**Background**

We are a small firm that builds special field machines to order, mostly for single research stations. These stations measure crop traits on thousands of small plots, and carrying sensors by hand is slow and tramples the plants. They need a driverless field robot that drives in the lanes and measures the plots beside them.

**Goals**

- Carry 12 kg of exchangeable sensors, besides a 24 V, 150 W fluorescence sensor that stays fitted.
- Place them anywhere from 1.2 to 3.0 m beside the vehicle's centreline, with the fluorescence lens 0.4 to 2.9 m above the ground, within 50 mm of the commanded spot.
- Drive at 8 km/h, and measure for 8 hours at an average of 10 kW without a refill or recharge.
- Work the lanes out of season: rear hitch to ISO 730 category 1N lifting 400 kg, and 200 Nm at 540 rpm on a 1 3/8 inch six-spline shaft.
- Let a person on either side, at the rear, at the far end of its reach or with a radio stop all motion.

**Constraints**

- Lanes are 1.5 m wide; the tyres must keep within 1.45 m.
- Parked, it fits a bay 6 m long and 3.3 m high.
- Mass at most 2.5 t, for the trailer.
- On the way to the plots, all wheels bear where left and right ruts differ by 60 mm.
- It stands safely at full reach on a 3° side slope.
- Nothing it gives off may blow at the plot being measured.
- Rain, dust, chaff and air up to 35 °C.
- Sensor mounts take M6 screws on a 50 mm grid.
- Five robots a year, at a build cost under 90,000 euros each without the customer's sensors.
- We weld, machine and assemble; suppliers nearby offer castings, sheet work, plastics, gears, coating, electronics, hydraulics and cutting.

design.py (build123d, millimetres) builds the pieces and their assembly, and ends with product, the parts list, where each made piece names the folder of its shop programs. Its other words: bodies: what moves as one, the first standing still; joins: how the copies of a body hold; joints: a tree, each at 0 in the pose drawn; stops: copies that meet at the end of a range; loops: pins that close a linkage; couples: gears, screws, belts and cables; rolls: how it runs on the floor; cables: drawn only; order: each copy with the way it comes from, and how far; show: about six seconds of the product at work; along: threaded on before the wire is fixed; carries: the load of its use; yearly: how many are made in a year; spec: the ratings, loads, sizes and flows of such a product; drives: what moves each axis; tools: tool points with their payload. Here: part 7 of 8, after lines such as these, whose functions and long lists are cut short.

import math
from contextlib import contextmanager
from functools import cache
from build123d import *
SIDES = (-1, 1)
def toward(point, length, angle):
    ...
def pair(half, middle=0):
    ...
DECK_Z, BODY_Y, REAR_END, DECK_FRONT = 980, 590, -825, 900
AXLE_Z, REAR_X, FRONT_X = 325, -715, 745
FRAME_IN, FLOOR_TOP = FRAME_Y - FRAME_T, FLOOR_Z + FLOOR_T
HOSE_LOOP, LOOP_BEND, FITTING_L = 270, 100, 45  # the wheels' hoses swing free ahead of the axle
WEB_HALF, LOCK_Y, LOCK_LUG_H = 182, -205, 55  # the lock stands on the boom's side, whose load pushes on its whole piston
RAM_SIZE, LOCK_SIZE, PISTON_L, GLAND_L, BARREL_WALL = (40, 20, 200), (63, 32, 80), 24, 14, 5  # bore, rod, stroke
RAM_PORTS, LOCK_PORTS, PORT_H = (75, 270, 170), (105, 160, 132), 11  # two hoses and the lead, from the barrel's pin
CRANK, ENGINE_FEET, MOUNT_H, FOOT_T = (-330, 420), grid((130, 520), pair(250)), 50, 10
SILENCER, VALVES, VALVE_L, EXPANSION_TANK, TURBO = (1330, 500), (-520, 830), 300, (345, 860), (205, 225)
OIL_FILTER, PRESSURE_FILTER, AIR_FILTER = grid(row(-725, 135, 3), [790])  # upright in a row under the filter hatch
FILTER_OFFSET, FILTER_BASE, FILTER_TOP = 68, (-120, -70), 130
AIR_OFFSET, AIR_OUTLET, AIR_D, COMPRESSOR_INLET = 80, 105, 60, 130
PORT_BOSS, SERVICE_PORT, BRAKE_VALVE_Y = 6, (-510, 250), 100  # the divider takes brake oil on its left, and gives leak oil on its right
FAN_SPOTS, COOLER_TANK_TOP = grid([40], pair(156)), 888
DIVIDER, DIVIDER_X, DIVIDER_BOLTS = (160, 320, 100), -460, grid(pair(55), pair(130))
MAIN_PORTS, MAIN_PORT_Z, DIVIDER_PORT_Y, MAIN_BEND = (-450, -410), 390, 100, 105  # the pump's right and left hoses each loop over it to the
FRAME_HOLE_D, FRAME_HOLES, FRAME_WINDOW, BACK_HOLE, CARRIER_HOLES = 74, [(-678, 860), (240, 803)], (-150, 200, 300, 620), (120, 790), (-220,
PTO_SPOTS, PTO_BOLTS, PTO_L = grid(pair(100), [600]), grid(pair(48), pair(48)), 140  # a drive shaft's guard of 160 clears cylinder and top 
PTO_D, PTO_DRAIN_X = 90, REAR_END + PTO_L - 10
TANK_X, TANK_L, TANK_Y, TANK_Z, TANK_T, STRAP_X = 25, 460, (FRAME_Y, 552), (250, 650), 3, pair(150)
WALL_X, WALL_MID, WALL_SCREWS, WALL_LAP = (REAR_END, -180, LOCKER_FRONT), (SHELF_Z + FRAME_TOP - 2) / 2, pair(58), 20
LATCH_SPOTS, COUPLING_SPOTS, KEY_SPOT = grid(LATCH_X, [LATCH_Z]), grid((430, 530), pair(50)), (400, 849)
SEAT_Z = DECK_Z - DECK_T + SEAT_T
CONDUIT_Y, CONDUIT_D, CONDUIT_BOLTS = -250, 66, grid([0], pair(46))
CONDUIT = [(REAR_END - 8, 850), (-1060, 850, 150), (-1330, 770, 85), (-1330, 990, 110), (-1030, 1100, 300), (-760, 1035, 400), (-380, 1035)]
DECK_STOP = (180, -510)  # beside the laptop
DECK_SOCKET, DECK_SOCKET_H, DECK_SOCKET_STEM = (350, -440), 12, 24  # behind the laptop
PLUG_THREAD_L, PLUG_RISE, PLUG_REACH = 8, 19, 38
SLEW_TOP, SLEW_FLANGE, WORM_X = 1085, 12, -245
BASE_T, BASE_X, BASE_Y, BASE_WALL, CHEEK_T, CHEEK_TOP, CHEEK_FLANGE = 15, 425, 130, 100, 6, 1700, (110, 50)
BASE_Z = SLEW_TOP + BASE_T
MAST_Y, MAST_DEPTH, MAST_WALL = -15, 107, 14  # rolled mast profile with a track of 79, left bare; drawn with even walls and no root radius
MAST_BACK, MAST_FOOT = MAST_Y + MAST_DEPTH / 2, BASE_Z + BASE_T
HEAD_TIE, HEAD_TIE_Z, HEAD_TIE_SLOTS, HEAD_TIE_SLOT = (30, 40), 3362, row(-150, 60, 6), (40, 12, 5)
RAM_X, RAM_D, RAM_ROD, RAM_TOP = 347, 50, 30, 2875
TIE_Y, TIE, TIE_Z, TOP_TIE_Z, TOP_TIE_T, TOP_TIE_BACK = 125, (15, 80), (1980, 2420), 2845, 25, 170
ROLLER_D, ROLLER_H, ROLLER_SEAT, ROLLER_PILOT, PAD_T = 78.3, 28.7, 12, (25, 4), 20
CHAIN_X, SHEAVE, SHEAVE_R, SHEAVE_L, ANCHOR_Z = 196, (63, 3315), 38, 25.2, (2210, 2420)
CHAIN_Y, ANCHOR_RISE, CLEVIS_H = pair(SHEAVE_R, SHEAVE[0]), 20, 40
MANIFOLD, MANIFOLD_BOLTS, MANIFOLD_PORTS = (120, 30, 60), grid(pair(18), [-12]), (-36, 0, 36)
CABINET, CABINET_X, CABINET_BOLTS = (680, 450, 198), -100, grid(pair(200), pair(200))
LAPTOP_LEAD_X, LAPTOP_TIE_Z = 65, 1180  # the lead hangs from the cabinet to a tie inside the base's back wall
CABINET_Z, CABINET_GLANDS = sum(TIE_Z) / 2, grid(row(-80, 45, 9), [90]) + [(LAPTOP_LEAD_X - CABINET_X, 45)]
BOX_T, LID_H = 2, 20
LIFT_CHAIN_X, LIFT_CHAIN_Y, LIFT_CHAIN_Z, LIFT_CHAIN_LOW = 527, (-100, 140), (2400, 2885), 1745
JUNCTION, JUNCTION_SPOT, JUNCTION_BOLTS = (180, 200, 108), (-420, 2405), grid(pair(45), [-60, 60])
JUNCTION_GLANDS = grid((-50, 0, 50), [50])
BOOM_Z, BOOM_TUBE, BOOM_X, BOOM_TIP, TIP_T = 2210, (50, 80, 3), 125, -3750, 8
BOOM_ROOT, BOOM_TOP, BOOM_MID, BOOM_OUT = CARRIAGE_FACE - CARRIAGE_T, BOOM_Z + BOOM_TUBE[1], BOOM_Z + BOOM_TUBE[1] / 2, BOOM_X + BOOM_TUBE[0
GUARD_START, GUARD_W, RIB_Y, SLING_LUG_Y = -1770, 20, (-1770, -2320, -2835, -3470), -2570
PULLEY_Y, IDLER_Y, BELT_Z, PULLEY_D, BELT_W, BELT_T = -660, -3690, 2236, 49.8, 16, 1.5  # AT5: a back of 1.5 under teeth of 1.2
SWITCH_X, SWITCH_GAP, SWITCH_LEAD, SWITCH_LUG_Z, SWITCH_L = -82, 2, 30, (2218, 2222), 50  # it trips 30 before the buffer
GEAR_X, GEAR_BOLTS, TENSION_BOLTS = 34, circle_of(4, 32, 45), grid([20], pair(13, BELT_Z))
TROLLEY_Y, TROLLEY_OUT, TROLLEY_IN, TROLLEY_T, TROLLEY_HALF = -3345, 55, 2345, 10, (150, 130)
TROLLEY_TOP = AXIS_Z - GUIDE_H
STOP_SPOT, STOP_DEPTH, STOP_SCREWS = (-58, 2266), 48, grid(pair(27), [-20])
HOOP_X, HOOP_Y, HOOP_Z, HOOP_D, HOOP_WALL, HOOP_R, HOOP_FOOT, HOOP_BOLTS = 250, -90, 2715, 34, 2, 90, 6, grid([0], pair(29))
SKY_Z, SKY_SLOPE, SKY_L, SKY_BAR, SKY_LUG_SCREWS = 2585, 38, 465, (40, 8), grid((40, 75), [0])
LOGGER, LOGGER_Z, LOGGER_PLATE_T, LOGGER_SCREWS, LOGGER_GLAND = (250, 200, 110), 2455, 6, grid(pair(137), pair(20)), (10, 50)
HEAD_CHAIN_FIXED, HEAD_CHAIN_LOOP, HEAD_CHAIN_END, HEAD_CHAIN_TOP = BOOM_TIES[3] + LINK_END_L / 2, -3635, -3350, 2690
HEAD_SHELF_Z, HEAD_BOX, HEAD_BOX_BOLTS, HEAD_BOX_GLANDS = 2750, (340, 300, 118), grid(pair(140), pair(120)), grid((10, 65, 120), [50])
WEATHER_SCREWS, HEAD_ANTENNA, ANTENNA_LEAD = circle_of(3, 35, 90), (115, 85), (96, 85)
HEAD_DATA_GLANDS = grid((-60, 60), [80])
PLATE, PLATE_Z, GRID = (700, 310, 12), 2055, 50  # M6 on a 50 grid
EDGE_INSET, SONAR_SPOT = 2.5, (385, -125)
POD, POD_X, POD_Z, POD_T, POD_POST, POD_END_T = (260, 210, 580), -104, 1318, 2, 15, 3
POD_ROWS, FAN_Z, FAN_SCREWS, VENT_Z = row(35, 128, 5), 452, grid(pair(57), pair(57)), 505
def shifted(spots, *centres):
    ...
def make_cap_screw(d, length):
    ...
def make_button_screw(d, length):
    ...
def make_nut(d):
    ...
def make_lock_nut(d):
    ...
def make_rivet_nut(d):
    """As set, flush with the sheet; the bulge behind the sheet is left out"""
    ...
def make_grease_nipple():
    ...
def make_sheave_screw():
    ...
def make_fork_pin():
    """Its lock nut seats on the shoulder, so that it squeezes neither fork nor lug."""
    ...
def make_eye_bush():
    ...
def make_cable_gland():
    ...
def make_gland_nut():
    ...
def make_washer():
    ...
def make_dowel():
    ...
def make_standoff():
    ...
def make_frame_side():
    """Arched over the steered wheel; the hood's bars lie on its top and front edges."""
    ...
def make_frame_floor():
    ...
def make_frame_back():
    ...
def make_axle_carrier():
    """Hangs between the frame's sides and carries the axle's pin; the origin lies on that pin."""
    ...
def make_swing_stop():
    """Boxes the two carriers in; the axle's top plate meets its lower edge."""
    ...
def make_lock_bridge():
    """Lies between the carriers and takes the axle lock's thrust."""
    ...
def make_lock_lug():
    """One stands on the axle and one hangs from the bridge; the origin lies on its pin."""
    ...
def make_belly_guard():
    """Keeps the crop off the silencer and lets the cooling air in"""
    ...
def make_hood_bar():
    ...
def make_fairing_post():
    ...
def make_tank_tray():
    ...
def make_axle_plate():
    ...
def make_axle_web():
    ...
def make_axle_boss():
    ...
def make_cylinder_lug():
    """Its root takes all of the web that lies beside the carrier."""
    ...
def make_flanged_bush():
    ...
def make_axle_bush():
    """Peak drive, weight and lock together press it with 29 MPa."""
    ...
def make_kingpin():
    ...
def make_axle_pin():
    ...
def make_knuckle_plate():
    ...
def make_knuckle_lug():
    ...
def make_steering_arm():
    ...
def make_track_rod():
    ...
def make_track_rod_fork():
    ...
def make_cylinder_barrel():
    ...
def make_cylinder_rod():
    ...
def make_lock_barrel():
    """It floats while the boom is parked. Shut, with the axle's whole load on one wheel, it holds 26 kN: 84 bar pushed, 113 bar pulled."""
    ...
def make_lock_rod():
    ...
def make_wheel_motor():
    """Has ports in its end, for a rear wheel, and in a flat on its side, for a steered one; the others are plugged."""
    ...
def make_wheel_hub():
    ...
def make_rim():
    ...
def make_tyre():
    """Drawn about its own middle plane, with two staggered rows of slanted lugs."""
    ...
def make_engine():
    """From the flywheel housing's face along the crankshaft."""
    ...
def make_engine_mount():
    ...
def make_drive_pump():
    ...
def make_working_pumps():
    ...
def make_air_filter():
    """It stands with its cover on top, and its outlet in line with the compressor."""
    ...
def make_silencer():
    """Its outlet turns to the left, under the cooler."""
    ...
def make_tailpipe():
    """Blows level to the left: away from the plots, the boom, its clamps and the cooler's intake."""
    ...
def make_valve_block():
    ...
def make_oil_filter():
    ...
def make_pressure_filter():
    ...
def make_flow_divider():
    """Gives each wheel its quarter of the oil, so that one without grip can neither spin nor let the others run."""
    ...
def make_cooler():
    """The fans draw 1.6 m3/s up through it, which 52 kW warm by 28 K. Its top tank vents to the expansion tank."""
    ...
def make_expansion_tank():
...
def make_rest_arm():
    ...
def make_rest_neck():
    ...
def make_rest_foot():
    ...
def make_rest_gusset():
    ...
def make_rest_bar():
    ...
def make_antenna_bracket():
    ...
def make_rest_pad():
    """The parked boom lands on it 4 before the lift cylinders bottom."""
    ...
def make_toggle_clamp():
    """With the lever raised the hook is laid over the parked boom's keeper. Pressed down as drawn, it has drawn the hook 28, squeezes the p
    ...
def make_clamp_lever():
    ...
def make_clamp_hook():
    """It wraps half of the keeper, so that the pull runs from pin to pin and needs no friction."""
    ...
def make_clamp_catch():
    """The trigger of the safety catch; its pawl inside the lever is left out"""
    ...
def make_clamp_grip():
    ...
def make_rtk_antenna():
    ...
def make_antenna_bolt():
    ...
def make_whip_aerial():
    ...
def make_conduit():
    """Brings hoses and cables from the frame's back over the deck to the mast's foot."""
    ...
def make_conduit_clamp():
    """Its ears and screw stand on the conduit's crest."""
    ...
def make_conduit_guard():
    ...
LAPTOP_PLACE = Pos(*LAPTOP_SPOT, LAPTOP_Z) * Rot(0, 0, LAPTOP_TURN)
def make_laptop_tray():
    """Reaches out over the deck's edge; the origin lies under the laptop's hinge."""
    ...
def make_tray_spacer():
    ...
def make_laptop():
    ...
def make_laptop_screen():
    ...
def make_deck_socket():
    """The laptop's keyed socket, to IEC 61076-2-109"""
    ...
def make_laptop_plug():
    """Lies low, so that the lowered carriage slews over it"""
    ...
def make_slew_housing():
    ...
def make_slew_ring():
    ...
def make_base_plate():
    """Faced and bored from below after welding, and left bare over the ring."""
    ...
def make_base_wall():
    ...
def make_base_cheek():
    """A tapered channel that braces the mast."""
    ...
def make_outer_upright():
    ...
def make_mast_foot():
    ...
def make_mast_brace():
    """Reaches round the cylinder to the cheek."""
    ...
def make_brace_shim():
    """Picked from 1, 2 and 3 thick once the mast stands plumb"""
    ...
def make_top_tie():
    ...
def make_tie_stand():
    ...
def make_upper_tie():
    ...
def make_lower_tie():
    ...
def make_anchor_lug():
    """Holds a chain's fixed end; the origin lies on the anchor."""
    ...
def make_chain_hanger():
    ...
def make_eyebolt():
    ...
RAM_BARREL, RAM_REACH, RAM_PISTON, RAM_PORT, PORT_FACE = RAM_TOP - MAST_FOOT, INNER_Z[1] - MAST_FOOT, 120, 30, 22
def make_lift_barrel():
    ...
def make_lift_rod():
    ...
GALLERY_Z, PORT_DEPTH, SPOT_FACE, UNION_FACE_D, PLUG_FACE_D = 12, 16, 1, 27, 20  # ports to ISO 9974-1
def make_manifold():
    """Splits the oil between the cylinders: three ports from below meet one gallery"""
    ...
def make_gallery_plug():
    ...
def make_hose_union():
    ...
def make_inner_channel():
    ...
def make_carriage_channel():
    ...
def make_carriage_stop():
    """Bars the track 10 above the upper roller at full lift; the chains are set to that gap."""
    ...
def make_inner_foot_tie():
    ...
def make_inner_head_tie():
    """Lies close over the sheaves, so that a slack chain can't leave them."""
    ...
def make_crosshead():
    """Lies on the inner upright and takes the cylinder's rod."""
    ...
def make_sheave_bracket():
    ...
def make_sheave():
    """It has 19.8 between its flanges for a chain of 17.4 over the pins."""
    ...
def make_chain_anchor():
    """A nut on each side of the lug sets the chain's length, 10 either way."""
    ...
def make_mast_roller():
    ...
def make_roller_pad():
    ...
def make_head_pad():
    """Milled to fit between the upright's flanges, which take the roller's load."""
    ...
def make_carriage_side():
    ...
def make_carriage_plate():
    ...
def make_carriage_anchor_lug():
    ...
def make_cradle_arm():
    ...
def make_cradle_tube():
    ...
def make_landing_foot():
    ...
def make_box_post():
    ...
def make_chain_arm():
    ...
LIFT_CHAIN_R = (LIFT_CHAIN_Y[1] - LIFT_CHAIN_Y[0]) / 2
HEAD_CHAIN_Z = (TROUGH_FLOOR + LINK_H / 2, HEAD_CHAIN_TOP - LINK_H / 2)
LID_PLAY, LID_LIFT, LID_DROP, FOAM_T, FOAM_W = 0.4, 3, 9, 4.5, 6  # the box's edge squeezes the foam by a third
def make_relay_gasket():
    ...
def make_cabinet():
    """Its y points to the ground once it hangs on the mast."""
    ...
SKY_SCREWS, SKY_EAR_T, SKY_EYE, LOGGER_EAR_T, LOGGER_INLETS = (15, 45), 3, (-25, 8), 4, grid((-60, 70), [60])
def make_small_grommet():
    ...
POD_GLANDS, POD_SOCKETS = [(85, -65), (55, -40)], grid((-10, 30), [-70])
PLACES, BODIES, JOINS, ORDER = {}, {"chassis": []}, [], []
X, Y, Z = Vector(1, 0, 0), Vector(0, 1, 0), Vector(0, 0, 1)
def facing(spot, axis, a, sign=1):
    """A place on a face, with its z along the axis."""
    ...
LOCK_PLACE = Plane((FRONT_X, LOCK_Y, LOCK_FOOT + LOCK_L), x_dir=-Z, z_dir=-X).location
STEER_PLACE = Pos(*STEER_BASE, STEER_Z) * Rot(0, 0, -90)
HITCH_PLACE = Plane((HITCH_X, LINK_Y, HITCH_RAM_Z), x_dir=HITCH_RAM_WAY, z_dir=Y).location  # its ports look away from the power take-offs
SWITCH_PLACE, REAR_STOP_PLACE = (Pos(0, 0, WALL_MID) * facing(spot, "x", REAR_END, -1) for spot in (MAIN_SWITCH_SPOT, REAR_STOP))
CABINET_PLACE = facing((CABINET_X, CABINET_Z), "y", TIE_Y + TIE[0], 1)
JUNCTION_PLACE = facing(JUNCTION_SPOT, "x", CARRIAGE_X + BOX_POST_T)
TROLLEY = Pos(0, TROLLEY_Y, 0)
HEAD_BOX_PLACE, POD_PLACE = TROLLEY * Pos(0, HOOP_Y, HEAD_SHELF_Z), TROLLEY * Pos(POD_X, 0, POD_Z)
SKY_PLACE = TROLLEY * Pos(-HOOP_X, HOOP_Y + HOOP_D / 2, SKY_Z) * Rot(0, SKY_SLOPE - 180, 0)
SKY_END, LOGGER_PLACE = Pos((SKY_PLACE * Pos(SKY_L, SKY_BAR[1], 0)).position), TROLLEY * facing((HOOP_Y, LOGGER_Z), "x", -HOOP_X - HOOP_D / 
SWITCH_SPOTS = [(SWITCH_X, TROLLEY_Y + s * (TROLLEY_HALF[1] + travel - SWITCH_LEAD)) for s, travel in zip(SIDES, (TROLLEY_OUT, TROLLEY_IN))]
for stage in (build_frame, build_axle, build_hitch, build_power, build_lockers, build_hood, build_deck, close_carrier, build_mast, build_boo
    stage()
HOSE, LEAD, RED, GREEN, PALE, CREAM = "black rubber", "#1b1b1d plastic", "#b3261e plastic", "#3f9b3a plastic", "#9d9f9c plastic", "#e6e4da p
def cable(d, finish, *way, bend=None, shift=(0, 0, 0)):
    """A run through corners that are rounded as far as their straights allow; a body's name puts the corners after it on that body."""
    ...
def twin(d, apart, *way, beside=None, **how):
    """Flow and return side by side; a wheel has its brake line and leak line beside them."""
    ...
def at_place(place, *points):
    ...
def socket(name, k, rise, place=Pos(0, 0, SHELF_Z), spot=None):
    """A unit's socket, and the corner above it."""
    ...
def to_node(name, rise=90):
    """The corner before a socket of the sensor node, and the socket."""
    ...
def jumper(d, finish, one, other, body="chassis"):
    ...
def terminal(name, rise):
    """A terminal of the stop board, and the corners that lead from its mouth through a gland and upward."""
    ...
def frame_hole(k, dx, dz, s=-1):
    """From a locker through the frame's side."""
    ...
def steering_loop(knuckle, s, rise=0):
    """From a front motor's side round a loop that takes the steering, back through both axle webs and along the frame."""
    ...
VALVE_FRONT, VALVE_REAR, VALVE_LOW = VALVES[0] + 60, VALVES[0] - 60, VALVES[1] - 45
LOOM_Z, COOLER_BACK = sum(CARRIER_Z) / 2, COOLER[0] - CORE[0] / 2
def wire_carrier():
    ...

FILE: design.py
def pipe_carrier():
    (x, z), (length, width, height) = CRANK, DIVIDER
    top, low = FLOOR_TOP + height, FLOOR_TOP + 60
    span = 2 * MAIN_BEND + 5
    for s, knuckle, port in zip(SIDES, ("right knuckle", "left knuckle"), MAIN_PORTS):
        loop = ((60, MAIN_PORT_Z), (span, MAIN_PORT_Z), (span, MAIN_PORT_Z + span), (-DIVIDER_PORT_Y, MAIN_PORT_Z + span), (-DIVIDER_PORT_Y, top))
        cable(26, HOSE, *[(port, s * u, v) for u, v in loop], bend=MAIN_BEND)
        twin(14, (0, 0, 9), *steering_loop(knuckle, s), (-420, s * 225, low), (-420, s * width / 2, low), beside=(0, 0, -20), bend=LOOP_BEND)
        twin(14, (0, 0, 9), (DIVIDER_X - length / 2, s * 120, low), (-590, s * 120, low), (REAR_X, s * 120, AXLE_Z), (REAR_X, s * 225, AXLE_Z), beside=(0, 0, -20))
    (right, z_shaft), (left, _) = PTO_SPOTS
    twin(20, (14, 0, -14), (REAR_END + PTO_L, right, z_shaft), (-550, right, z_shaft), (-550, right, VALVE_LOW))
    twin(20, (14, 14, 0), (REAR_END + PTO_L, left, z_shaft), (-550, left, z_shaft), (-550, -55, z_shaft), (-550, -55, VALVE_LOW))
    for y, _ in PTO_SPOTS:  # case drains
        cable(10, HOSE, (PTO_DRAIN_X, y, z_shaft - PTO_D / 2), (PTO_DRAIN_X, y, SERVICE_PORT[1]), (DIVIDER_X - length / 2, y, SERVICE_PORT[1]), bend=80)
    suction, back, leak = (Vector(TANK_X + u + ELBOW[0], ELBOW[1] - TANK_Y[0], TANK_Z[0] + v) for u, v in OIL_PORTS)
    (return_x, pad_z), (pressure_x, _), filter_y = OIL_FILTER, PRESSURE_FILTER, FRAME_IN - FILTER_OFFSET
    under, port_z = pad_z + FILTER_BASE[0], pad_z + sum(FILTER_BASE) / 2
    cable(42, HOSE, suction, (-420, suction.Y, suction.Z), (-604, suction.Y, 440), (-604, -40, 440))
    cable(24, HOSE, (pressure_x, 40, 440), (pressure_x, filter_y, 440), (pressure_x, filter_y, under))
    cable(24, HOSE, (pressure_x, filter_y - 48, port_z), (pressure_x, 150, port_z), (-478, -45, port_z), (-478, -45, VALVE_LOW))
    cable(26, HOSE, (-550, VALVE_L - FRAME_IN, 815), (-550, 80, 815), (return_x, 100, port_z), (return_x, filter_y - 48, port_z))
    cable(32, HOSE, (return_x, filter_y, under), (return_x, filter_y, 520), (return_x, back.Y, 520), (-160, back.Y, back.Z), back)
    cable(12, HOSE, (-685, 0, z + 52), (-685, 0, 560), (-520, 0, 560), (-520, 0, z + 75))  # charge
    (port_x, gallery_z), side = SERVICE_PORT, width / 2 + PORT_BOSS
    cable(12, HOSE, (port_x, BRAKE_VALVE_Y, z), (port_x, 245, z), (port_x, 245, gallery_z), (port_x, side, gallery_z), bend=45)  # brake release
    cable(16, HOSE, (port_x, -side, gallery_z), (port_x, -230, gallery_z), (port_x, -230, z), (port_x, -60, z), bend=48)  # leak oil
    cable(26, HOSE, (-370, -60, leak.Z), (-370, leak.Y, leak.Z), leak, bend=90)
    twin(26, (0, 13.5, 0), (VALVE_FRONT, -107, LOOM_Z), (470, -107, LOOM_Z), (600, CARRIER_HOLES[2], LOOM_Z - 10), (COOLER_BACK, CARRIER_HOLES[2], LOOM_Z - 10))
    for u, v in FUEL_PORTS:
        cable(8, HOSE, (TANK_X + u, TANK_Y[0] - NIPPLE_L, TANK_Z[0] + v), (TANK_X + u, 135, TANK_Z[0] + v))
    cable(AIR_D + 10, HOSE, *[(end, TURBO[0], z + TURBO[1]) for end in (AIR_FILTER[0] + AIR_OUTLET, x + COMPRESSOR_INLET)])  # bellows hose from the air filter to the compressor
    cable(56, "stainless steel", (x + 400, TURBO[0], z + TURBO[1]), (200, TURBO[0], z + TURBO[1]), (420, 190, 680), (900, 190, 680), (1080, 200, 600), (1140, 239, SILENCER[1]), (SILENCER[0] - 95, 239, SILENCER[1]))  # exhaust pipe 40 in its lagging
    y = CARRIER_HOLES[1]
    cable(32, HOSE, (x + 560, -70, 715), (310, -70, 715), (450, y + 10, 715), (610, y + 10, LOOM_Z + 12), (880, y + 10, LOOM_Z + 12), (930, y + 10, 830), (COOLER_BACK, y + 10, 830))  # water rises to the cooler's top tank
    cable(32, HOSE, (x + 560, -84, 640), (310, -84, 640), (560, y + 5, 690), (860, y + 5, 690), (930, y + 5, 715), (COOLER_BACK, y + 5, 715))
    tank_x, tank_z = EXPANSION_TANK
    cable(10, HOSE, (COOLER_BACK, 200, COOLER_TANK_TOP - 8), (930, 200, COOLER_TANK_TOP - 8), (860, 200, COOLER_TANK_TOP), (tank_x + 65, 200, COOLER_TANK_TOP))  # vent
    cable(20, HOSE, (tank_x, 150, tank_z - 25), (tank_x, 150, 770), (tank_x, 84, 640), (x + 560, 84, 640))  # fills the water pump's inlet
    for k, (d, finish) in enumerate(((10, HOSE), (10, HOSE), (4, LEAD))):
        steer, lock, hitch = (
            at_place(place, (ports[k], 0, size[0] / 2 + BARREL_WALL + PORT_H * (d > 4)), (ports[k], 0, reach))
            for place, size, ports, reach in ((STEER_PLACE, RAM_SIZE, RAM_PORTS, 220), (LOCK_PLACE, LOCK_SIZE, LOCK_PORTS, 130), (HITCH_PLACE, RAM_SIZE, RAM_PORTS, 70))
        )
        y, z_hole = toward((CARRIER_HOLES[1], LOOM_Z), 24, 230 - 32 * k)
        end = [(VALVE_FRONT, -214 - 14 * k, LOOM_Z - 3)] if finish == HOSE else [(-280, -242, LOOM_Z - 3), *to_node("steering")]
        cable(d, finish, "steering barrel", *steer, "chassis", (890, y, z_hole), (220, y, z_hole), (60, -214 - 14 * k, LOOM_Z - 3), *end)
        y = -255 - 14 * k
        end = [(-330, y, LOOM_Z - 3), (VALVE_FRONT, y, LOOM_Z - 3)] if finish == HOSE else to_node("lock")
        cable(d, finish, "lock barrel", *lock, "chassis", (470, LOCK_Y, lock[1].Z), (330, y, 690), (120, y, 690), (-30, y, 750), (-250, y, 750), *end)
        y, z_hole = BACK_HOLE[0], BACK_HOLE[1] + (14, -14, 0)[k]
        end = [(-690, -45 - 14 * k, z_hole), (-620, -45 - 14 * k, LOOM_Z - 3), (VALVE_REAR, -45 - 14 * k, LOOM_Z - 3)] if finish == HOSE else [(-740, 0, z_hole), (-700, -130, 720), *to_node("hitch", 150)]
        behind = hitch[1].X - 80
        cable(d, finish, "hitch barrel", *hitch, "chassis", (behind, hitch[1].Y, z_hole), (behind, y, z_hole), (-865, y, z_hole), (-740, y, z_hole), *end)
    for y in sorted({y for y, _ in COUPLING_SPOTS}):  # without an implement each pair of couplings is looped
        cable(16, HOSE, *[(REAR_END - reach, -y, WALL_MID + dz) for reach, dz in ((40, 50), (140, 50), (140, -50), (40, -50))])
    for k, (y, dz) in enumerate(COUPLING_SPOTS):
        cable(8, HOSE, (REAR_END + 24, -y, WALL_MID + dz), (-750, -y, WALL_MID + dz), *frame_hole(0, -22 + 11 * k, 16 - 11 * (k % 2)), (-670, -215 + 42 * k, LOOM_Z - 3), (VALVE_REAR, -215 + 42 * k, LOOM_Z - 3))
    conduit = [(u, CONDUIT_Y, *rest) for u, *rest in CONDUIT]
    for d, finish, dy, end in ((10, HOSE, -13, 270), (10, HOSE, 0, 240), (6, LEAD, 12, -150)):
        run = [(u, y + dy, v) for u, y, v, *_ in conduit]
        start = [(VALVE_REAR, CONDUIT_Y + dy, 865)] if finish == HOSE else [*to_node("slew", 120)[::-1], (-715, -215, 700), (-715, CONDUIT_Y + dy, CONDUIT[0][1])]
        cable(d, finish, *start, (-740, CONDUIT_Y + dy, CONDUIT[0][1]), *run[1:-1], (-330 - dy, CONDUIT_Y + dy, run[-1][2]), (-330 - dy, end, SEAT_Z + 42), (WORM_X - 35, end, SEAT_Z + 42), bend=[*[60] * len(start), *(corner[2] for corner in CONDUIT[1:-1]), 40, 40])


def cabinet_gland(k, hang):
    """From inside the cabinet out through a gland, to a corner that hangs below it."""
    x, z = CABINET_GLANDS[k]
    return at_place(CABINET_PLACE, (x, 140, 150), (x, 180, z), (x, CABINET[1] / 2 - 8, z), (x, CABINET[1] / 2 + 25, z), (x, CABINET[1] / 2 + hang, z))


def in_cabinet(name, k, spot=None, rise=150):
    return socket(name, k, rise, CABINET_PLACE * Pos(0, 0, BOX_T), spot)


def up_the_mast(k):
    """Through the slewing ring, where the run twists, and up behind the rear upright."""
    x, y = -385 + 22 * k, 108 - 12 * (k % 2)
    return [(-20 + 13 * k, 0, 880), (-20 + 13 * k, 0, 960), "turret", (-25 + 14 * k, 72, 1040), (-25 + 14 * k, 72, 1140 + 14 * k), (x, y, 1140 + 14 * k), (x, y, 1800 - 15 * k)]


def lift_chain(k):
    """From a gland of the cabinet through the lift's energy chain on to the carriage."""
    x, (front, back), low = LIFT_CHAIN_X - 60 + 30 * k, LIFT_CHAIN_Y, LIFT_CHAIN_LOW - LIFT_CHAIN_R
    behind, top = (385 + 10 * k, 95), LIFT_CHAIN_Z[1] - 25
    bow = [(x, y, z) for y, z in (toward(((front + back) / 2, LIFT_CHAIN_LOW), LIFT_CHAIN_R * 1.035, -15 - 30 * j) for j in range(6))]
    return [*cabinet_gland(3 + k, 270 - 35 * k), (330, 200, 1760 + 30 * k), (*behind, 1950), (*behind, 2680), (x, 50, top), (x, back, top), *bow, (x, front, LIFT_CHAIN_Z[0] - 60), "carriage", (x, front, LIFT_CHAIN_Z[0] + 50 + 12 * k)]


def head_chain(k):
    """Over the boom's root, along the trough and round the head's energy chain on to the trolley."""
    x, (low, high) = -45 + 30 * k, HEAD_CHAIN_Z
    r = (high - low) / 2
    bow = [(x, y, z) for y, z in (toward((HEAD_CHAIN_LOOP, low + r), r * 1.035, -105 - 30 * j) for j in range(6))]
    return [(x - 150, -330, 2620 + 85 * k), (x - 60, -480, 2420), (x, -700, low + 20), (x, -900, low), (x, HEAD_CHAIN_FIXED, low), "trolley", *bow, (x, HEAD_CHAIN_END + 130 - 22 * k, high)]


def junction_gland(k, s, reach):
    """From the terminal rail out through the top or the bottom of the junction box."""
    x, z = JUNCTION_GLANDS[k]
    return at_place(JUNCTION_PLACE, (0.8 * x, s * 22, 20), (0.8 * x, s * 42, 20), (x, s * 72, z), (x, s * (JUNCTION[1] / 2 + 20), z), (x, s * (JUNCTION[1] / 2 + reach), z))


def head_gland(k, x):
    y, z = HEAD_BOX_GLANDS[k]
    return at_place(HEAD_BOX_PLACE, (x, y, z), (195, y, z), (160, y, z), (115, y, z))


def data_gland(k):
    """From inside the instrument box out through the wall that faces the mast."""
    x, z = HEAD_DATA_GLANDS[k]
    return at_place(HEAD_BOX_PLACE, *[(x, HEAD_BOX[1] / 2 + reach, z) for reach in (-45, -10, 25, 70)])


def in_head_box(name, k, rise=90):
    return socket(name, k, rise, HEAD_BOX_PLACE * Pos(0, 0, BOX_T), HEAD_UNITS[name])


def wire_mast():
    for x in pair(CHAIN_X):
        bow, rise = [(x, *toward(SHEAVE, SHEAVE_R * 1.035, 15 + 30 * j)) for j in range(6)], PAD_T + ANCHOR_RISE + CLEVIS_H
        cable(12, "blackened steel", "turret", (x, CHAIN_Y[1], ANCHOR_Z[1] + rise), "inner mast", *bow, "carriage", (x, CHAIN_Y[0], ANCHOR_Z[0] + rise))  # leaf chain
    x, z = UNITS["Wire encoder"][1]
    cable(1.5, "stainless steel", "turret", (x, 90, z + 30), "inner mast", (x, 64, HEAD_TIE_Z))
    y, z = TIE_Y - MANIFOLD[1] / 2, TIE_Z[0] - MANIFOLD[2] / 2 + SPOT_FACE - 30
    for s in SIDES:
        cable(12, HOSE, "turret", (s * MANIFOLD_PORTS[2], y, z), (s * MANIFOLD_PORTS[2], y, 1790), (s * 280, 85, 1790), (s * 290, 85, 1400), (s * RAM_X, 90, 1300), (s * RAM_X, 90, MAST_FOOT + RAM_PORT), (s * RAM_X, MAST_Y + PORT_FACE + 30, MAST_FOOT + RAM_PORT), bend=110)
    cable(14, HOSE, (VALVE_FRONT, -60, 862), (-250, -40, 880), *up_the_mast(3), (0, y, 1690), (0, y, z), bend=110)
    cable(9, LEAD, *socket("Fuse box", 2, 190), *frame_hole(0, 0, 24), (-660, -200, 900), (-300, -100, 900), *up_the_mast(0), (-260, 230, 1730), *cabinet_gland(0, 250)[::-1], *in_cabinet("Distributor", -4)[::-1], bend=110)
    cable(7, LEAD, *socket("Vehicle controller", 4, 180), *frame_hole(0, 14, 20), (-645, -190, 892), (-300, -85, 892), *up_the_mast(1), (-230, 230, 1790), *cabinet_gland(1, 190)[::-1], *in_cabinet("Boom controller", 0, rise=165)[::-1], bend=110)
    deck, side, rear = ([at_place(place, (x, 0, -24), (x, 0, -reach)) for x in pair(4)] for place, reach in ((Pos(*DECK_STOP, DECK_Z), 90), (facing(KEY_SPOT, "y", BODY_Y), 60), (REAR_STOP_PLACE, 70)))
    cable(4, LEAD, *terminal("stop loop", 135), *deck[0][::-1])
    cable(4, LEAD, *deck[1], *frame_hole(1, -22, -2), (235, -150, 850), (250, 200, 850), (240, 280, 823), (240, 362, 823), (388, 362, 823), *side[0][::-1])
    cable(4, LEAD, *side[1], (395, 533, 907), (60, 533, 907), (-180, 530, 880), (-310, 525, 907), (-680, 525, 907), *rear[1][::-1])
    starts = [*rear[0], (-740, 470, 900), (-690, 380, 885), (-665, 335, 850), (-655, 280, 850), (-655, 170, 850), (-520, 90, 860), (-200, 30, 880)], [*terminal("mast enable", 95), (-40, -440, 805), (60, -440, 815), *frame_hole(1, 0, 22), (100, -88, 900)]
    for k, start in enumerate(starts):
        cable(4, LEAD, *start, *[item if isinstance(item, str) else Vector(item) + (3 * k, 5 * k, 5 * k) for item in up_the_mast(2)], (-200, 230, 1830), *[point + X * (4.4 * k - 2.2) for point in cabinet_gland(2, 140)[::-1]], *in_cabinet(*(("Distributor", -3), ("Boom controller", 2))[k], rise=120)[::-1], bend=110)
    for name, k, other, j, spot, rise in (
        ("Distributor", -2, "Converter", 0, None, 140),
        ("Distributor", -1, "Boom controller", 1, None, 150),
        ("Distributor", 1, "Measuring computer", 2, None, 130),
        ("Distributor", 2, "Ethernet switch", 3, None, 160),
        ("Converter", 1, "Servo drive", 0, SERVO_DRIVE_SPOTS[0], 125),
        ("Converter", 2, "Servo drive", 0, SERVO_DRIVE_SPOTS[1], 175),
        ("Boom controller", 3, "Servo drive", 1, SERVO_DRIVE_SPOTS[0], 115),
        ("Boom controller", 4, "Servo drive", 1, SERVO_DRIVE_SPOTS[1], 135),
        ("Boom controller", 5, "Measuring computer", 0, None, 105),
        ("Measuring computer", 1, "Ethernet switch", 0, None, 110),
    ):
        jumper(5, PALE, in_cabinet(name, k, rise=rise), in_cabinet(other, j, spot, rise), "turret")
    x, z = UNITS["Wire encoder"][1]
    cable(4, LEAD, "turret", (x, 100, z - 30), (x, 100, 1800), *cabinet_gland(8, 175)[::-1], *in_cabinet("Ethernet switch", 2)[::-1], bend=90)
    motor = (GEAR_X + 31, PULLEY_Y + 185)
    cable(9, GREEN, "turret", *in_cabinet("Servo drive", 2, SERVO_DRIVE_SPOTS[0]), *lift_chain(1), (330, -230, 2480), (250, -280, 2720), (motor[0] - 90, -330, 2720), (motor[0] - 60, -440, 2520), (*motor, 2400), (*motor, BELT_Z + 45), bend=130)
    table = at_place(TROLLEY, (200, 60, 2560), (215, -160, 2400), (228, -160, 2155), (21, -160, 2155))
    cable(9, GREEN, "turret", *in_cabinet("Servo drive", 2, SERVO_DRIVE_SPOTS[1]), *lift_chain(2), (320, -215, 2500), (220, -260, 2690), *head_chain(1), *table, bend=170)
    cable(9, PALE, "turret", *in_cabinet("Distributor", 4, rise=110), *lift_chain(0), (340, -300, 2480), *junction_gland(2, 1, 110)[::-1], bend=130)
    coil = [(x, -225 - 4 * j, z) for j in range(17) for x, z in [toward((580, 2392), 95, 60 - 60 * j)]] + [(480, -300, 2500), (400, -340, 2600)]
    cable(7, PALE, "turret", *in_cabinet("Distributor", 3), *lift_chain(3), *coil, *junction_gland(1, 1, 90)[::-1], bend=130)
    cable(7, GREEN, "turret", *in_cabinet("Ethernet switch", 4), *lift_chain(4), (330, -205, 2540), (200, -250, 2640), *head_chain(0), *data_gland(0)[::-1], *in_head_box("Head switch", 0, 100)[::-1], bend=170)
    cable(9, PALE, "carriage", *junction_gland(0, 1, 270), *head_chain(2), (HOOP_X - 20, TROLLEY_Y + 30, 2660), *head_gland(2, HOOP_X - 20), *in_head_box("Terminal rail", 3)[::-1], bend=170)
    tie = [(LAPTOP_LEAD_X, BASE_Y - CHEEK_T - 8.5, LAPTOP_TIE_Z + dz) for dz in (80, -50)]
    bore = [(0, 0, BASE_Z), "chassis", (0, 0, SEAT_Z + 10), (100, -60, 910)]  # laid without twist at half slew
    locker = [(190, -170, 860), *frame_hole(1, 0, 4)[::-1], (DECK_SOCKET[0] - 90, DECK_SOCKET[1], 825), (*DECK_SOCKET, 860), (*DECK_SOCKET, DECK_Z - DECK_SOCKET_STEM)]
    cable(6, CREAM, "turret", *in_cabinet("Ethernet switch", 1), *cabinet_gland(9, 60), *tie, *bore, *locker, bend=60)
    plug = at_place(Pos(*DECK_SOCKET, DECK_Z + DECK_SOCKET_H + PLUG_RISE), (PLUG_REACH, 0, 0), (125, 0, 0))
    cable(6, CREAM, *plug, *at_place(LAPTOP_PLACE, (120, 0, 10)), bend=60)
    side = BOOM_OUT + GUARD_W + 22
    cable(6, CREAM, "carriage", *junction_gland(1, -1, 70), (side, -620, 2260), (side, -1700, 2310), (side, -2300, 2322), (side, -2700, 2310), (side, -3650, 2312), (side, BOOM_TIP - 30, 2270), (STOP_SPOT[0] + 130, BOOM_TIP - 30, STOP_SPOT[1]), (STOP_SPOT[0] + 37, BOOM_TIP - 30, STOP_SPOT[1]), bend=45)
    for s, (x, y) in zip(SIDES, SWITCH_SPOTS):
        z = BOOM_TOP - 18 - 5 * s
        cable(3, LEAD, "carriage", (x, y, TROLLEY_TOP + SWITCH_GAP + SWITCH_L), (x, y, z), (x, -330, z), (x, -300, 2320), (205, -290, 2320), (215, -300, 2215), *junction_gland(1 + s, -1, 90)[::-1])  # each gland has a reducing seal

def wire_head():
    top, roof = HEAD_BOX[2] + LID_LIFT + BOX_T, POD_Z + POD[2]
    jumper(4, PALE, in_head_box("Terminal rail", -3), in_head_box("RTK receiver", 0), "trolley")
    for k, other, j, rise in ((1, "Terminal rail", -1, 85), (2, "RTK receiver", 1, 108), (3, "Terminal rail", 4, 85)):  # supply, Ethernet, RS-485
        jumper(4, PALE, in_head_box("Head switch", k, rise), in_head_box(other, j, rise), "trolley")
    cable(5, PALE, "trolley", *at_place(HEAD_BOX_PLACE, (0, 0, top), (0, 0, 80)), *in_head_box("Terminal rail", 0, 80)[::-1])
    x, y = ANTENNA_LEAD
    cable(3, LEAD, "trolley", *at_place(HEAD_BOX_PLACE, (x, y, top), (x, y, 85)), *in_head_box("RTK receiver", 2, 85)[::-1])
    for k, (d, finish) in enumerate(((9, PALE), (5, CREAM))):
        x = HOOP_X + 30 + 12 * k
        post = at_place(TROLLEY, (x, HOOP_Y + 12, 2650), (x, HOOP_Y + 12, 2300), (x + 20, HOOP_Y + 100, 2180), (x - 20, 90, 2105 - 15 * k), (60, 70, 2105 - 15 * k))
        start = ["trolley", *in_head_box("Terminal rail", 1 + k, 75), *head_gland(k, x)[::-1], *post, "platform"]
        if k:
            sensor = at_place(TROLLEY, (-70, 60, 2085), (-70, -100, 2095), (280, -110, 2100), (SONAR_SPOT[0] - 70, SONAR_SPOT[1], 2172), (*SONAR_SPOT, 2172), (*SONAR_SPOT, PLATE_Z + PLATE[2] + 70))
            cable(d, finish, *start, *sensor, bend=60)
        else:
            u, v = shifted(POD_GLANDS, (POD_X, 0))[0]
            cable(d, finish, *start, *at_place(TROLLEY, (-70, 70, 2100), (-60, -100, 2110), (u, -215, 2110), (u, -215, 1990), (u, v, 1990), (u, v, roof + 25), (u, v, roof - 12), (u, v, roof - 50), (u, -30, roof - 100), (u, -30, POD_Z + 440)), bend=70)
    x, (u, v) = HOOP_X + 21, shifted(POD_GLANDS, (POD_X, 0))[1]
    down = [(x, HOOP_Y + 200, 2740), (x, HOOP_Y + 5, 2660), (x, HOOP_Y + 5, 2320), (x, HOOP_Y + 130, 2190), (x - 30, 110, 2118), (-85, 85, 2118)]
    over = [(-85, -100, 2110), (u, -200, 2110), (u, -200, 2005), (u, v, 2005), (u, v, roof + 25), (u, v, roof - 12), (u, v, POD_Z + 440)]
    cable(6, PALE, "trolley", *in_head_box("Head switch", 4, 100), *data_gland(1), *at_place(TROLLEY, *down), "platform", *at_place(TROLLEY, *over), bend=60)
    inlets = [at_place(LOGGER_PLACE, (x, -LOGGER[1] / 2 - SOCKET_H, z), (x, -rise, z)) for (x, z), rise in zip(LOGGER_INLETS, (345, 160))]
    y, z = LOGGER_GLAND
    cable(5, PALE, "trolley", *inlets[0], *at_place(HEAD_BOX_PLACE, (-240, y, z), (-195, y, z), (-150, y, z), (-125, y, 95)), *in_head_box("Terminal rail", -2, 95)[::-1])
    x, y = SKY_EYE
    cable(3, LEAD, "trolley", *at_place(SKY_END, (x + 12, y + 4, 32), (35, y + 4, 32)), *at_place(SKY_PLACE, (SKY_L - 70, 20, 0), (150, 20, 0)), *inlets[1][::-1])
    for spot in POD_SOCKETS:
        cable(4, LEAD, "platform", *at_place(POD_PLACE, (*spot, POD[2] - 20), (*spot, 510), (spot[0], -30, 480), (spot[0], -30, 440)))
    for s in SIDES:
        cable(3, LEAD, "platform", *at_place(POD_PLACE, (-40, s * 40, 440), (-40, s * 40, FAN_Z + 20), (-40, s * POD[1] / 2, FAN_Z + 20)))


for stage in (wire_carrier, pipe_carrier, wire_mast, wire_head):
    stage()

if __name__ == "__main__":
    assembly = Compound(children=[
        *[place * make_frame_floor() for place in PLACES["Frame floor"]],  # Frame floor
        *[place * make_frame_side() for place in PLACES["Frame side"]],  # Frame side
        *[place * make_frame_back() for place in PLACES["Frame back"]],  # Frame back
        *[place * make_axle_carrier() for place in PLACES["Axle carrier"]],  # Axle carrier
        *[place * make_swing_stop() for place in PLACES["Swing stop"]],  # Swing stop
        *[place * make_lock_bridge() for place in PLACES["Lock bridge"]],  # Lock bridge
        *[place * make_lock_lug() for place in PLACES["Lock lug"]],  # Lock lug
        *[place * make_belly_guard() for place in PLACES["Belly guard"]],  # Belly guard
        *[place * make_hood_bar() for place in PLACES["Hood bar"]],  # Hood bar
        *[place * make_fairing_post() for place in PLACES["Fairing post"]],  # Fairing post
        *[place * make_tank_tray() for place in PLACES["Tank tray"]],  # Tank tray
        *[place * make_hitch_lug() for place in PLACES["Hitch lug"]],  # Hitch lug
        *[place * make_hitch_cylinder_lug() for place in PLACES["Hitch cylinder lug"]],  # Hitch cylinder lug
        *[place * make_top_link_lug() for place in PLACES["Top link lug"]],  # Top link lug
        *[place * make_eye_bush() for place in PLACES["Eye bush"]],  # Eye bush
        *[place * make_axle_plate() for place in PLACES["Axle plate"]],  # Axle plate
        *[place * make_axle_web() for place in PLACES["Axle web"]],  # Axle web
        *[place * make_axle_boss() for place in PLACES["Axle boss"]],  # Axle boss
        *[place * make_cylinder_lug() for place in PLACES["Cylinder lug"]],  # Cylinder lug
        *[place * make_axle_bush() for place in PLACES["Axle bush"]],  # Axle bush
        *[place * make_lock_barrel() for place in PLACES["Lock barrel"]],  # Lock barrel
        *[place * make_lock_rod() for place in PLACES["Lock rod"]],  # Lock rod
        *[place * make_fork_pin() for place in PLACES["Fork pin"]],  # Fork pin
        *[place * make_lock_nut(16) for place in PLACES["Lock nut M16"]],  # Lock nut M16
        *[place * make_axle_pin() for place in PLACES["Axle pin"]],  # Axle pin
        *[place * make_cap_screw(8, 20) for place in PLACES["Cap screw M8x20"]],  # Cap screw M8x20
        *[place * make_grease_nipple() for place in PLACES["Grease nipple"]],  # Grease nipple
        *[place * make_knuckle_plate() for place in PLACES["Knuckle plate"]],  # Knuckle plate
        *[place * make_steering_arm() for place in PLACES["Steering arm"]],  # Steering arm
        *[place * make_flanged_bush() for place in PLACES["Flanged bush"]],  # Flanged bush
        *[place * make_kingpin() for place in PLACES["Kingpin"]],  # Kingpin
        *[place * make_cap_screw(8, 25) for place in PLACES["Cap screw M8x25"]],  # Cap screw M8x25
        *[place * make_knuckle_lug() for place in PLACES["Knuckle lug"]],  # Knuckle lug
        *[place * make_track_rod() for place in PLACES["Track rod"]],  # Track rod
        *[place * make_track_rod_fork() for place in PLACES["Track rod fork"]],  # Track rod fork
        *[place * make_cylinder_barrel() for place in PLACES["Cylinder barrel"]],  # Cylinder barrel
        *[place * make_cylinder_rod() for place in PLACES["Cylinder rod"]],  # Cylinder rod
        *[place * make_wheel_motor() for place in PLACES["Wheel motor"]],  # Wheel motor
        *[place * make_wheel_hub() for place in PLACES["Wheel hub"]],  # Wheel hub
        *[place * make_cap_screw(16, 30) for place in PLACES["Cap screw M16x30"]],  # Cap screw M16x30
        *[place * make_take_off_motor() for place in PLACES["Take-off motor"]],  # Take-off motor
        *[place * make_take_off_shaft() for place in PLACES["Take-off shaft"]],  # Take-off shaft
        *[place * make_cap_screw(10, 25) for place in PLACES["Cap screw M10x25"]],  # Cap screw M10x25
        *[place * make_take_off_cap() for place in PLACES["Take-off cap"]],  # Take-off cap
        *[place * make_hitch_tube() for place in PLACES["Hitch tube"]],  # Hitch tube
        *[place * make_lower_link() for place in PLACES["Lower link"]],  # Lower link
        *[place * make_catch_hook() for place in PLACES["Catch hook"]],  # Catch hook
        *[place * make_hitch_ball() for place in PLACES["Hitch ball"]],  # Hitch ball
        *[place * make_top_link() for place in PLACES["Top link"]],  # Top link
        *[place * make_top_link_pin() for place in PLACES["Top link pin"]],  # Top link pin
        *[place * make_linch_pin() for place in PLACES["Linch pin"]],  # Linch pin
        *[place * make_grommet() for place in PLACES["Grommet"]],  # Grommet
        *[place * make_flow_divider() for place in PLACES["Flow divider"]],  # Flow divider
        *[place * make_sensor_node() for place in PLACES["Sensor node"]],  # Sensor node
        *[place * make_tray_spacer() for place in PLACES["Tray spacer"]],  # Tray spacer
        *[place * make_heat_shield() for place in PLACES["Heat shield"]],  # Heat shield
        *[place * make_small_grommet() for place in PLACES["Small grommet"]],  # Small grommet
        *[place * make_cap_screw(6, 30) for place in PLACES["Cap screw M6x30"]],  # Cap screw M6x30
        *[place * make_cap_screw(8, 10) for place in PLACES["Cap screw M8x10"]],  # Cap screw M8x10
        *[place * make_engine_mount() for place in PLACES["Engine mount"]],  # Engine mount
        *[place * make_cap_screw(12, 25) for place in PLACES["Cap screw M12x25"]],  # Cap screw M12x25
        *[place * make_engine() for place in PLACES["Engine"]],  # Engine
        *[place * make_drive_pump() for place in PLACES["Drive pump"]],  # Drive pump
        *[place * make_cap_screw(12, 35) for place in PLACES["Cap screw M12x35"]],  # Cap screw M12x35
        *[place * make_working_pumps() for place in PLACES["Working pumps"]],  # Working pumps
        *[place * make_cap_screw(10, 30) for place in PLACES["Cap screw M10x30"]],  # Cap screw M10x30
        *[place * make_oil_filter() for place in PLACES["Oil filter"]],  # Oil filter
        *[place * make_cap_screw(8, 30) for place in PLACES["Cap screw M8x30"]],  # Cap screw M8x30
        *[place * make_pressure_filter() for place in PLACES["Pressure filter"]],  # Pressure filter
        *[place * make_valve_block() for place in PLACES["Valve block"]],  # Valve block
        *[place * make_air_filter() for place in PLACES["Air filter"]],  # Air filter
        *[place * make_expansion_tank() for place in PLACES["Expansion tank"]],  # Expansion tank
        *[place * make_silencer() for place in PLACES["Silencer"]],  # Silencer
        *[place * make_tailpipe() for place in PLACES["Tailpipe"]],  # Tailpipe
        *[place * make_cooler() for place in PLACES["Cooler"]],  # Cooler
        *[place * make_cooler_pad() for place in PLACES["Cooler pad"]],  # Cooler pad
        *[place * make_cap_screw(8, 35) for place in PLACES["Cap screw M8x35"]],  # Cap screw M8x35
        *[place * make_oil_tank_shell() for place in PLACES["Oil tank shell"]],  # Oil tank shell
        *[place * make_oil_tank_end() for place in PLACES["Oil tank end"]],  # Oil tank end
        *[place * make_oil_tank_baffle() for place in PLACES["Oil tank baffle"]],  # Oil tank baffle
        *[place * make_oil_tank_top() for place in PLACES["Oil tank top"]],  # Oil tank top
        *[place * make_strap_guide() for place in PLACES["Strap guide"]],  # Strap guide
        *[place * make_filler_spigot() for place in PLACES["Filler spigot"]],  # Filler spigot
        *[place * make_tank_elbow() for place in PLACES["Tank elbow"]],  # Tank elbow
        *[place * make_drain_socket() for place in PLACES["Drain socket"]],  # Drain socket
        *[place * make_handhole_ring() for place in PLACES["Handhole ring"]],  # Handhole ring
        *[place * make_handhole_gasket() for place in PLACES["Handhole gasket"]],  # Handhole gasket
        *[place * make_handhole_cover() for place in PLACES["Handhole cover"]],  # Handhole cover
        *[place * make_cap_screw(6, 16) for place in PLACES["Cap screw M6x16"]],  # Cap screw M6x16
        *[place * make_drain_plug() for place in PLACES["Drain plug"]],  # Drain plug
        *[place * make_fuel_tank() for place in PLACES["Fuel tank"]],  # Fuel tank
        *[place * make_tank_strap() for place in PLACES["Tank strap"]],  # Tank strap
        *[place * make_cap_screw(6, 8) for place in PLACES["Cap screw M6x8"]],  # Cap screw M6x8
        *[place * make_right_shelf() for place in PLACES["Right shelf"]],  # Right shelf
        *[place * make_coupling_wall() for place in PLACES["Coupling wall"]],  # Coupling wall
        *[place * make_rivet_nut(5) for place in PLACES["Rivet nut M5"]],  # Rivet nut M5
        *[place * make_locker_divider() for place in PLACES["Locker divider"]],  # Locker divider
        *[place * make_locker_end() for place in PLACES["Locker end"]],  # Locker end
        *[place * make_rivet_nut(6) for place in PLACES["Rivet nut M6"]],  # Rivet nut M6
        *[place * make_rivet_nut(4) for place in PLACES["Rivet nut M4"]],  # Rivet nut M4
        *[place * make_cap_screw(8, 16) for place in PLACES["Cap screw M8x16"]],  # Cap screw M8x16
        *[place * make_left_shelf() for place in PLACES["Left shelf"]],  # Left shelf
        *[place * make_switch_wall() for place in PLACES["Switch wall"]],  # Switch wall
        *[place * make_oil_coupling() for place in PLACES["Oil coupling"]],  # Oil coupling
        *[place * make_nut(16) for place in PLACES["Nut M16"]],  # Nut M16
        *[place * make_fuse_box() for place in PLACES["Fuse box"]],  # Fuse box
        *[place * make_cap_screw(4, 12) for place in PLACES["Cap screw M4x12"]],  # Cap screw M4x12
        *[place * make_vehicle_controller() for place in PLACES["Vehicle controller"]],  # Vehicle controller
        *[place * make_rtk_receiver() for place in PLACES["RTK receiver"]],  # RTK receiver
        *[place * make_radio_stop() for place in PLACES["Radio stop"]],  # Radio stop
        *[place * make_main_switch() for place in PLACES["Main switch"]],  # Main switch
        *[place * make_main_switch_handle() for place in PLACES["Main switch handle"]],  # Main switch handle
        *[place * make_panel_stop() for place in PLACES["Panel stop"]],  # Panel stop
        *[place * make_panel_stop_button() for place in PLACES["Panel stop button"]],  # Panel stop button
        *[place * make_relay_box() for place in PLACES["Relay box"]],  # Relay box
        *[place * make_standoff() for place in PLACES["Standoff"]],  # Standoff
        *[place * make_cable_gland() for place in PLACES["Cable gland"]],  # Cable gland
        *[place * make_gland_nut() for place in PLACES["Gland nut"]],  # Gland nut
        *[place * make_stop_board() for place in PLACES["Stop board"]],  # Stop board
        *[place * make_cap_screw(3, 8) for place in PLACES["Cap screw M3x8"]],  # Cap screw M3x8
        *[place * make_cap_screw(4, 10) for place in PLACES["Cap screw M4x10"]],  # Cap screw M4x10
        *[place * make_relay_lid() for place in PLACES["Relay lid"]],  # Relay lid
        *[place * make_relay_gasket() for place in PLACES["Relay gasket"]],  # Relay gasket
        *[place * make_button_screw(4, 10) for place in PLACES["Button screw M4x10"]],  # Button screw M4x10
        *[place * make_filler_neck() for place in PLACES["Filler neck"]],  # Filler neck
        *[place * make_hood_top() for place in PLACES["Hood top"]],  # Hood top
        *[place * make_brow_spacer() for place in PLACES["Brow spacer"]],  # Brow spacer
        *[place * make_brow() for place in PLACES["Brow"]],  # Brow
        *[place * make_cap_screw(5, 70) for place in PLACES["Cap screw M5x70"]],  # Cap screw M5x70
        *[place * make_nut(5) for place in PLACES["Nut M5"]],  # Nut M5
        *[place * make_button_screw(6, 12) for place in PLACES["Button screw M6x12"]],  # Button screw M6x12
        *[place * make_nose_plate() for place in PLACES["Nose plate"]],  # Nose plate
        *[place * make_nose_sensor() for place in PLACES["Nose sensor"]],  # Nose sensor
        *[place * make_button_screw(6, 16) for place in PLACES["Button screw M6x16"]],  # Button screw M6x16
        *[place * make_right_fairing() for place in PLACES["Right fairing"]],  # Right fairing
        *[place * make_washer() for place in PLACES["Washer"]],  # Washer
        *[place * make_fairing_inset() for place in PLACES["Fairing inset"]],  # Fairing inset
        *[place * make_exhaust_inset() for place in PLACES["Exhaust inset"]],  # Exhaust inset
        *[place * make_left_fairing() for place in PLACES["Left fairing"]],  # Left fairing
        *[place * make_deck_rail() for place in PLACES["Deck rail"]],  # Deck rail
        *[place * make_deck_horn() for place in PLACES["Deck horn"]],  # Deck horn
        *[place * make_horn_cap() for place in PLACES["Horn cap"]],  # Horn cap
        *[place * make_deck_cross_tube() for place in PLACES["Deck cross tube"]],  # Deck cross tube
        *[place * make_seat_tube() for place in PLACES["Seat tube"]],  # Seat tube
        *[place * make_slew_seat() for place in PLACES["Slew seat"]],  # Slew seat
        *[place * make_slew_stop() for place in PLACES["Slew stop"]],  # Slew stop
        *[place * make_deck_lug() for place in PLACES["Deck lug"]],  # Deck lug
        *[place * make_rear_rail_side() for place in PLACES["Rear rail side"]],  # Rear rail side
        *[place * make_rear_rail() for place in PLACES["Rear rail"]],  # Rear rail
        *[place * make_rest_foot() for place in PLACES["Rest foot"]],  # Rest foot
        *[place * make_rest_arm() for place in PLACES["Rest arm"]],  # Rest arm
        *[place * make_rest_gusset() for place in PLACES["Rest gusset"]],  # Rest gusset
        *[place * make_rest_neck() for place in PLACES["Rest neck"]],  # Rest neck
        *[place * make_rest_bar() for place in PLACES["Rest bar"]],  # Rest bar
        *[place * make_antenna_bracket() for place in PLACES["Antenna bracket"]],  # Antenna bracket
        *[place * make_dowel() for place in PLACES["Dowel"]],  # Dowel
        *[place * make_deck_shim() for place in PLACES["Deck shim"]],  # Deck shim
        *[place * make_battery() for place in PLACES["Battery"]],  # Battery
        *[place * make_battery_strap() for place in PLACES["Battery strap"]],  # Battery strap
        *[place * make_cap_screw(6, 12) for place in PLACES["Cap screw M6x12"]],  # Cap screw M6x12
        *[place * make_pole_fuse() for place in PLACES["Pole fuse"]],  # Pole fuse
        *[place * make_right_deck_cover() for place in PLACES["Right deck cover"]],  # Right deck cover
        *[place * make_left_deck_cover() for place in PLACES["Left deck cover"]],  # Left deck cover
        *[place * make_whip_aerial() for place in PLACES["Whip aerial"]],  # Whip aerial
        *[place * make_filler_grommet() for place in PLACES["Filler grommet"]],  # Filler grommet
        *[place * make_deck_hatch() for place in PLACES["Deck hatch"]],  # Deck hatch
        *[place * make_filter_hatch() for place in PLACES["Filter hatch"]],  # Filter hatch
        *[place * make_hinge_leaf() for place in PLACES["Hinge leaf"]],  # Hinge leaf
        *[place * make_hinge_base() for place in PLACES["Hinge base"]],  # Hinge base
        *[place * make_rest_pad() for place in PLACES["Rest pad"]],  # Rest pad
        *[place * make_toggle_clamp() for place in PLACES["Toggle clamp"]],  # Toggle clamp
        *[place * make_clamp_lever() for place in PLACES["Clamp lever"]],  # Clamp lever
        *[place * make_clamp_hook() for place in PLACES["Clamp hook"]],  # Clamp hook
        *[place * make_clamp_grip() for place in PLACES["Clamp grip"]],  # Clamp grip
        *[place * make_clamp_catch() for place in PLACES["Clamp catch"]],  # Clamp catch
        *[place * make_rtk_antenna() for place in PLACES["RTK antenna"]],  # RTK antenna
        *[place * make_antenna_bolt() for place in PLACES["Antenna bolt"]],  # Antenna bolt
        *[place * make_conduit() for place in PLACES["Conduit"]],  # Conduit
        *[place * make_conduit_clamp() for place in PLACES["Conduit clamp"]],  # Conduit clamp
        *[place * make_cap_screw(6, 20) for place in PLACES["Cap screw M6x20"]],  # Cap screw M6x20
        *[place * make_conduit_guard() for place in PLACES["Conduit guard"]],  # Conduit guard
        *[place * make_skirt() for place in PLACES["Skirt"]],  # Skirt
        *[place * make_button_screw(6, 8) for place in PLACES["Button screw M6x8"]],  # Button screw M6x8
        *[place * make_side_flap() for place in PLACES["Side flap"]],  # Side flap
        *[place * make_flap_latch() for place in PLACES["Flap latch"]],  # Flap latch
        *[place * make_latch_pawl() for place in PLACES["Latch pawl"]],  # Latch pawl
        *[place * make_button_screw(4, 12) for place in PLACES["Button screw M4x12"]],  # Button screw M4x12
        *[place * make_side_panel() for place in PLACES["Side panel"]],  # Side panel
        *[place * make_key_switch() for place in PLACES["Key switch"]],  # Key switch
        *[place * make_button_screw(5, 12) for place in PLACES["Button screw M5x12"]],  # Button screw M5x12
        *[place * make_right_hood_latch() for place in PLACES["Right hood latch"]],  # Right hood latch
        *[place * make_button_screw(5, 16) for place in PLACES["Button screw M5x16"]],  # Button screw M5x16
        *[place * make_left_hood_latch() for place in PLACES["Left hood latch"]],  # Left hood latch
        *[place * make_rim() for place in PLACES["Rim"]],  # Rim
        *[place * make_tyre() for place in PLACES["Tyre"]],  # Tyre
        *[place * make_nut(14) for place in PLACES["Nut M14"]],  # Nut M14
        *[place * make_laptop_tray() for place in PLACES["Laptop tray"]],  # Laptop tray
        *[place * make_button_screw(6, 35) for place in PLACES["Button screw M6x35"]],  # Button screw M6x35
        *[place * make_laptop() for place in PLACES["Laptop"]],  # Laptop
        *[place * make_laptop_screen() for place in PLACES["Laptop screen"]],  # Laptop screen
        *[place * make_deck_socket() for place in PLACES["Deck socket"]],  # Deck socket
        *[place * make_laptop_plug() for place in PLACES["Laptop plug"]],  # Laptop plug
        *[place * make_slew_housing() for place in PLACES["Slew housing"]],  # Slew housing
        *[place * make_slew_ring() for place in PLACES["Slew ring"]],  # Slew ring
        *[place * make_base_plate() for place in PLACES["Base plate"]],  # Base plate
        *[place * make_base_cheek() for place in PLACES["Base cheek"]],  # Base cheek
        *[place * make_base_wall() for place in PLACES["Base wall"]],  # Base wall
        *[place * make_cap_screw(16, 40) for place in PLACES["Cap screw M16x40"]],  # Cap screw M16x40
        *[place * make_mast_foot() for place in PLACES["Mast foot"]],  # Mast foot
        *[place * make_outer_upright() for place in PLACES["Outer upright"]],  # Outer upright
        *[place * make_mast_brace() for place in PLACES["Mast brace"]],  # Mast brace
        *[place * make_top_tie() for place in PLACES["Top tie"]],  # Top tie
        *[place * make_chain_hanger() for place in PLACES["Chain hanger"]],  # Chain hanger
        *[place * make_tie_stand() for place in PLACES["Tie stand"]],  # Tie stand
        *[place * make_lower_tie() for place in PLACES["Lower tie"]],  # Lower tie
        *[place * make_upper_tie() for place in PLACES["Upper tie"]],  # Upper tie
        *[place * make_anchor_lug() for place in PLACES["Anchor lug"]],  # Anchor lug
        *[place * make_lift_barrel() for place in PLACES["Lift barrel"]],  # Lift barrel
        *[place * make_lift_rod() for place in PLACES["Lift rod"]],  # Lift rod
        *[place * make_hose_union() for place in PLACES["Hose union"]],  # Hose union
        *[place * make_cap_screw(12, 30) for place in PLACES["Cap screw M12x30"]],  # Cap screw M12x30
        *[place * make_brace_shim() for place in PLACES["Brace shim"]],  # Brace shim
        *[place * make_carriage_channel() for place in PLACES["Carriage channel"]],  # Carriage channel
        *[place * make_inner_channel() for place in PLACES["Inner channel"]],  # Inner channel
        *[place * make_roller_pad() for place in PLACES["Roller pad"]],  # Roller pad
        *[place * make_crosshead() for place in PLACES["Crosshead"]],  # Crosshead
        *[place * make_inner_foot_tie() for place in PLACES["Inner foot tie"]],  # Inner foot tie
        *[place * make_inner_head_tie() for place in PLACES["Inner head tie"]],  # Inner head tie
        *[place * make_sheave_bracket() for place in PLACES["Sheave bracket"]],  # Sheave bracket
        *[place * make_mast_roller() for place in PLACES["Mast roller"]],  # Mast roller
        *[place * make_cap_screw(12, 40) for place in PLACES["Cap screw M12x40"]],  # Cap screw M12x40
        *[place * make_head_pad() for place in PLACES["Head pad"]],  # Head pad
        *[place * make_eyebolt() for place in PLACES["Eyebolt"]],  # Eyebolt
        *[place * make_carriage_plate() for place in PLACES["Carriage plate"]],  # Carriage plate
        *[place * make_carriage_side() for place in PLACES["Carriage side"]],  # Carriage side
        *[place * make_carriage_anchor_lug() for place in PLACES["Carriage anchor lug"]],  # Carriage anchor lug
        *[place * make_cradle_arm() for place in PLACES["Cradle arm"]],  # Cradle arm
        *[place * make_cradle_tube() for place in PLACES["Cradle tube"]],  # Cradle tube
        *[place * make_box_post() for place in PLACES["Box post"]],  # Box post
        *[place * make_chain_arm() for place in PLACES["Chain arm"]],  # Chain arm
        *[place * make_landing_foot() for place in PLACES["Landing foot"]],  # Landing foot
        *[place * make_sheave() for place in PLACES["Sheave"]],  # Sheave
        *[place * make_sheave_screw() for place in PLACES["Sheave screw"]],  # Sheave screw
        *[place * make_carriage_stop() for place in PLACES["Carriage stop"]],  # Carriage stop
        *[place * make_chain_anchor() for place in PLACES["Chain anchor"]],  # Chain anchor
        *[place * make_nut(10) for place in PLACES["Nut M10"]],  # Nut M10
        *[place * make_lock_nut(10) for place in PLACES["Lock nut M10"]],  # Lock nut M10
        *[place * make_manifold() for place in PLACES["Manifold"]],  # Manifold
        *[place * make_gallery_plug() for place in PLACES["Gallery plug"]],  # Gallery plug
        *[place * make_cap_screw(8, 45) for place in PLACES["Cap screw M8x45"]],  # Cap screw M8x45
        *[place * make_wire_encoder() for place in PLACES["Wire encoder"]],  # Wire encoder
        *[place * make_cabinet() for place in PLACES["Cabinet"]],  # Cabinet
        *[place * make_distributor() for place in PLACES["Distributor"]],  # Distributor
        *[place * make_boom_controller() for place in PLACES["Boom controller"]],  # Boom controller
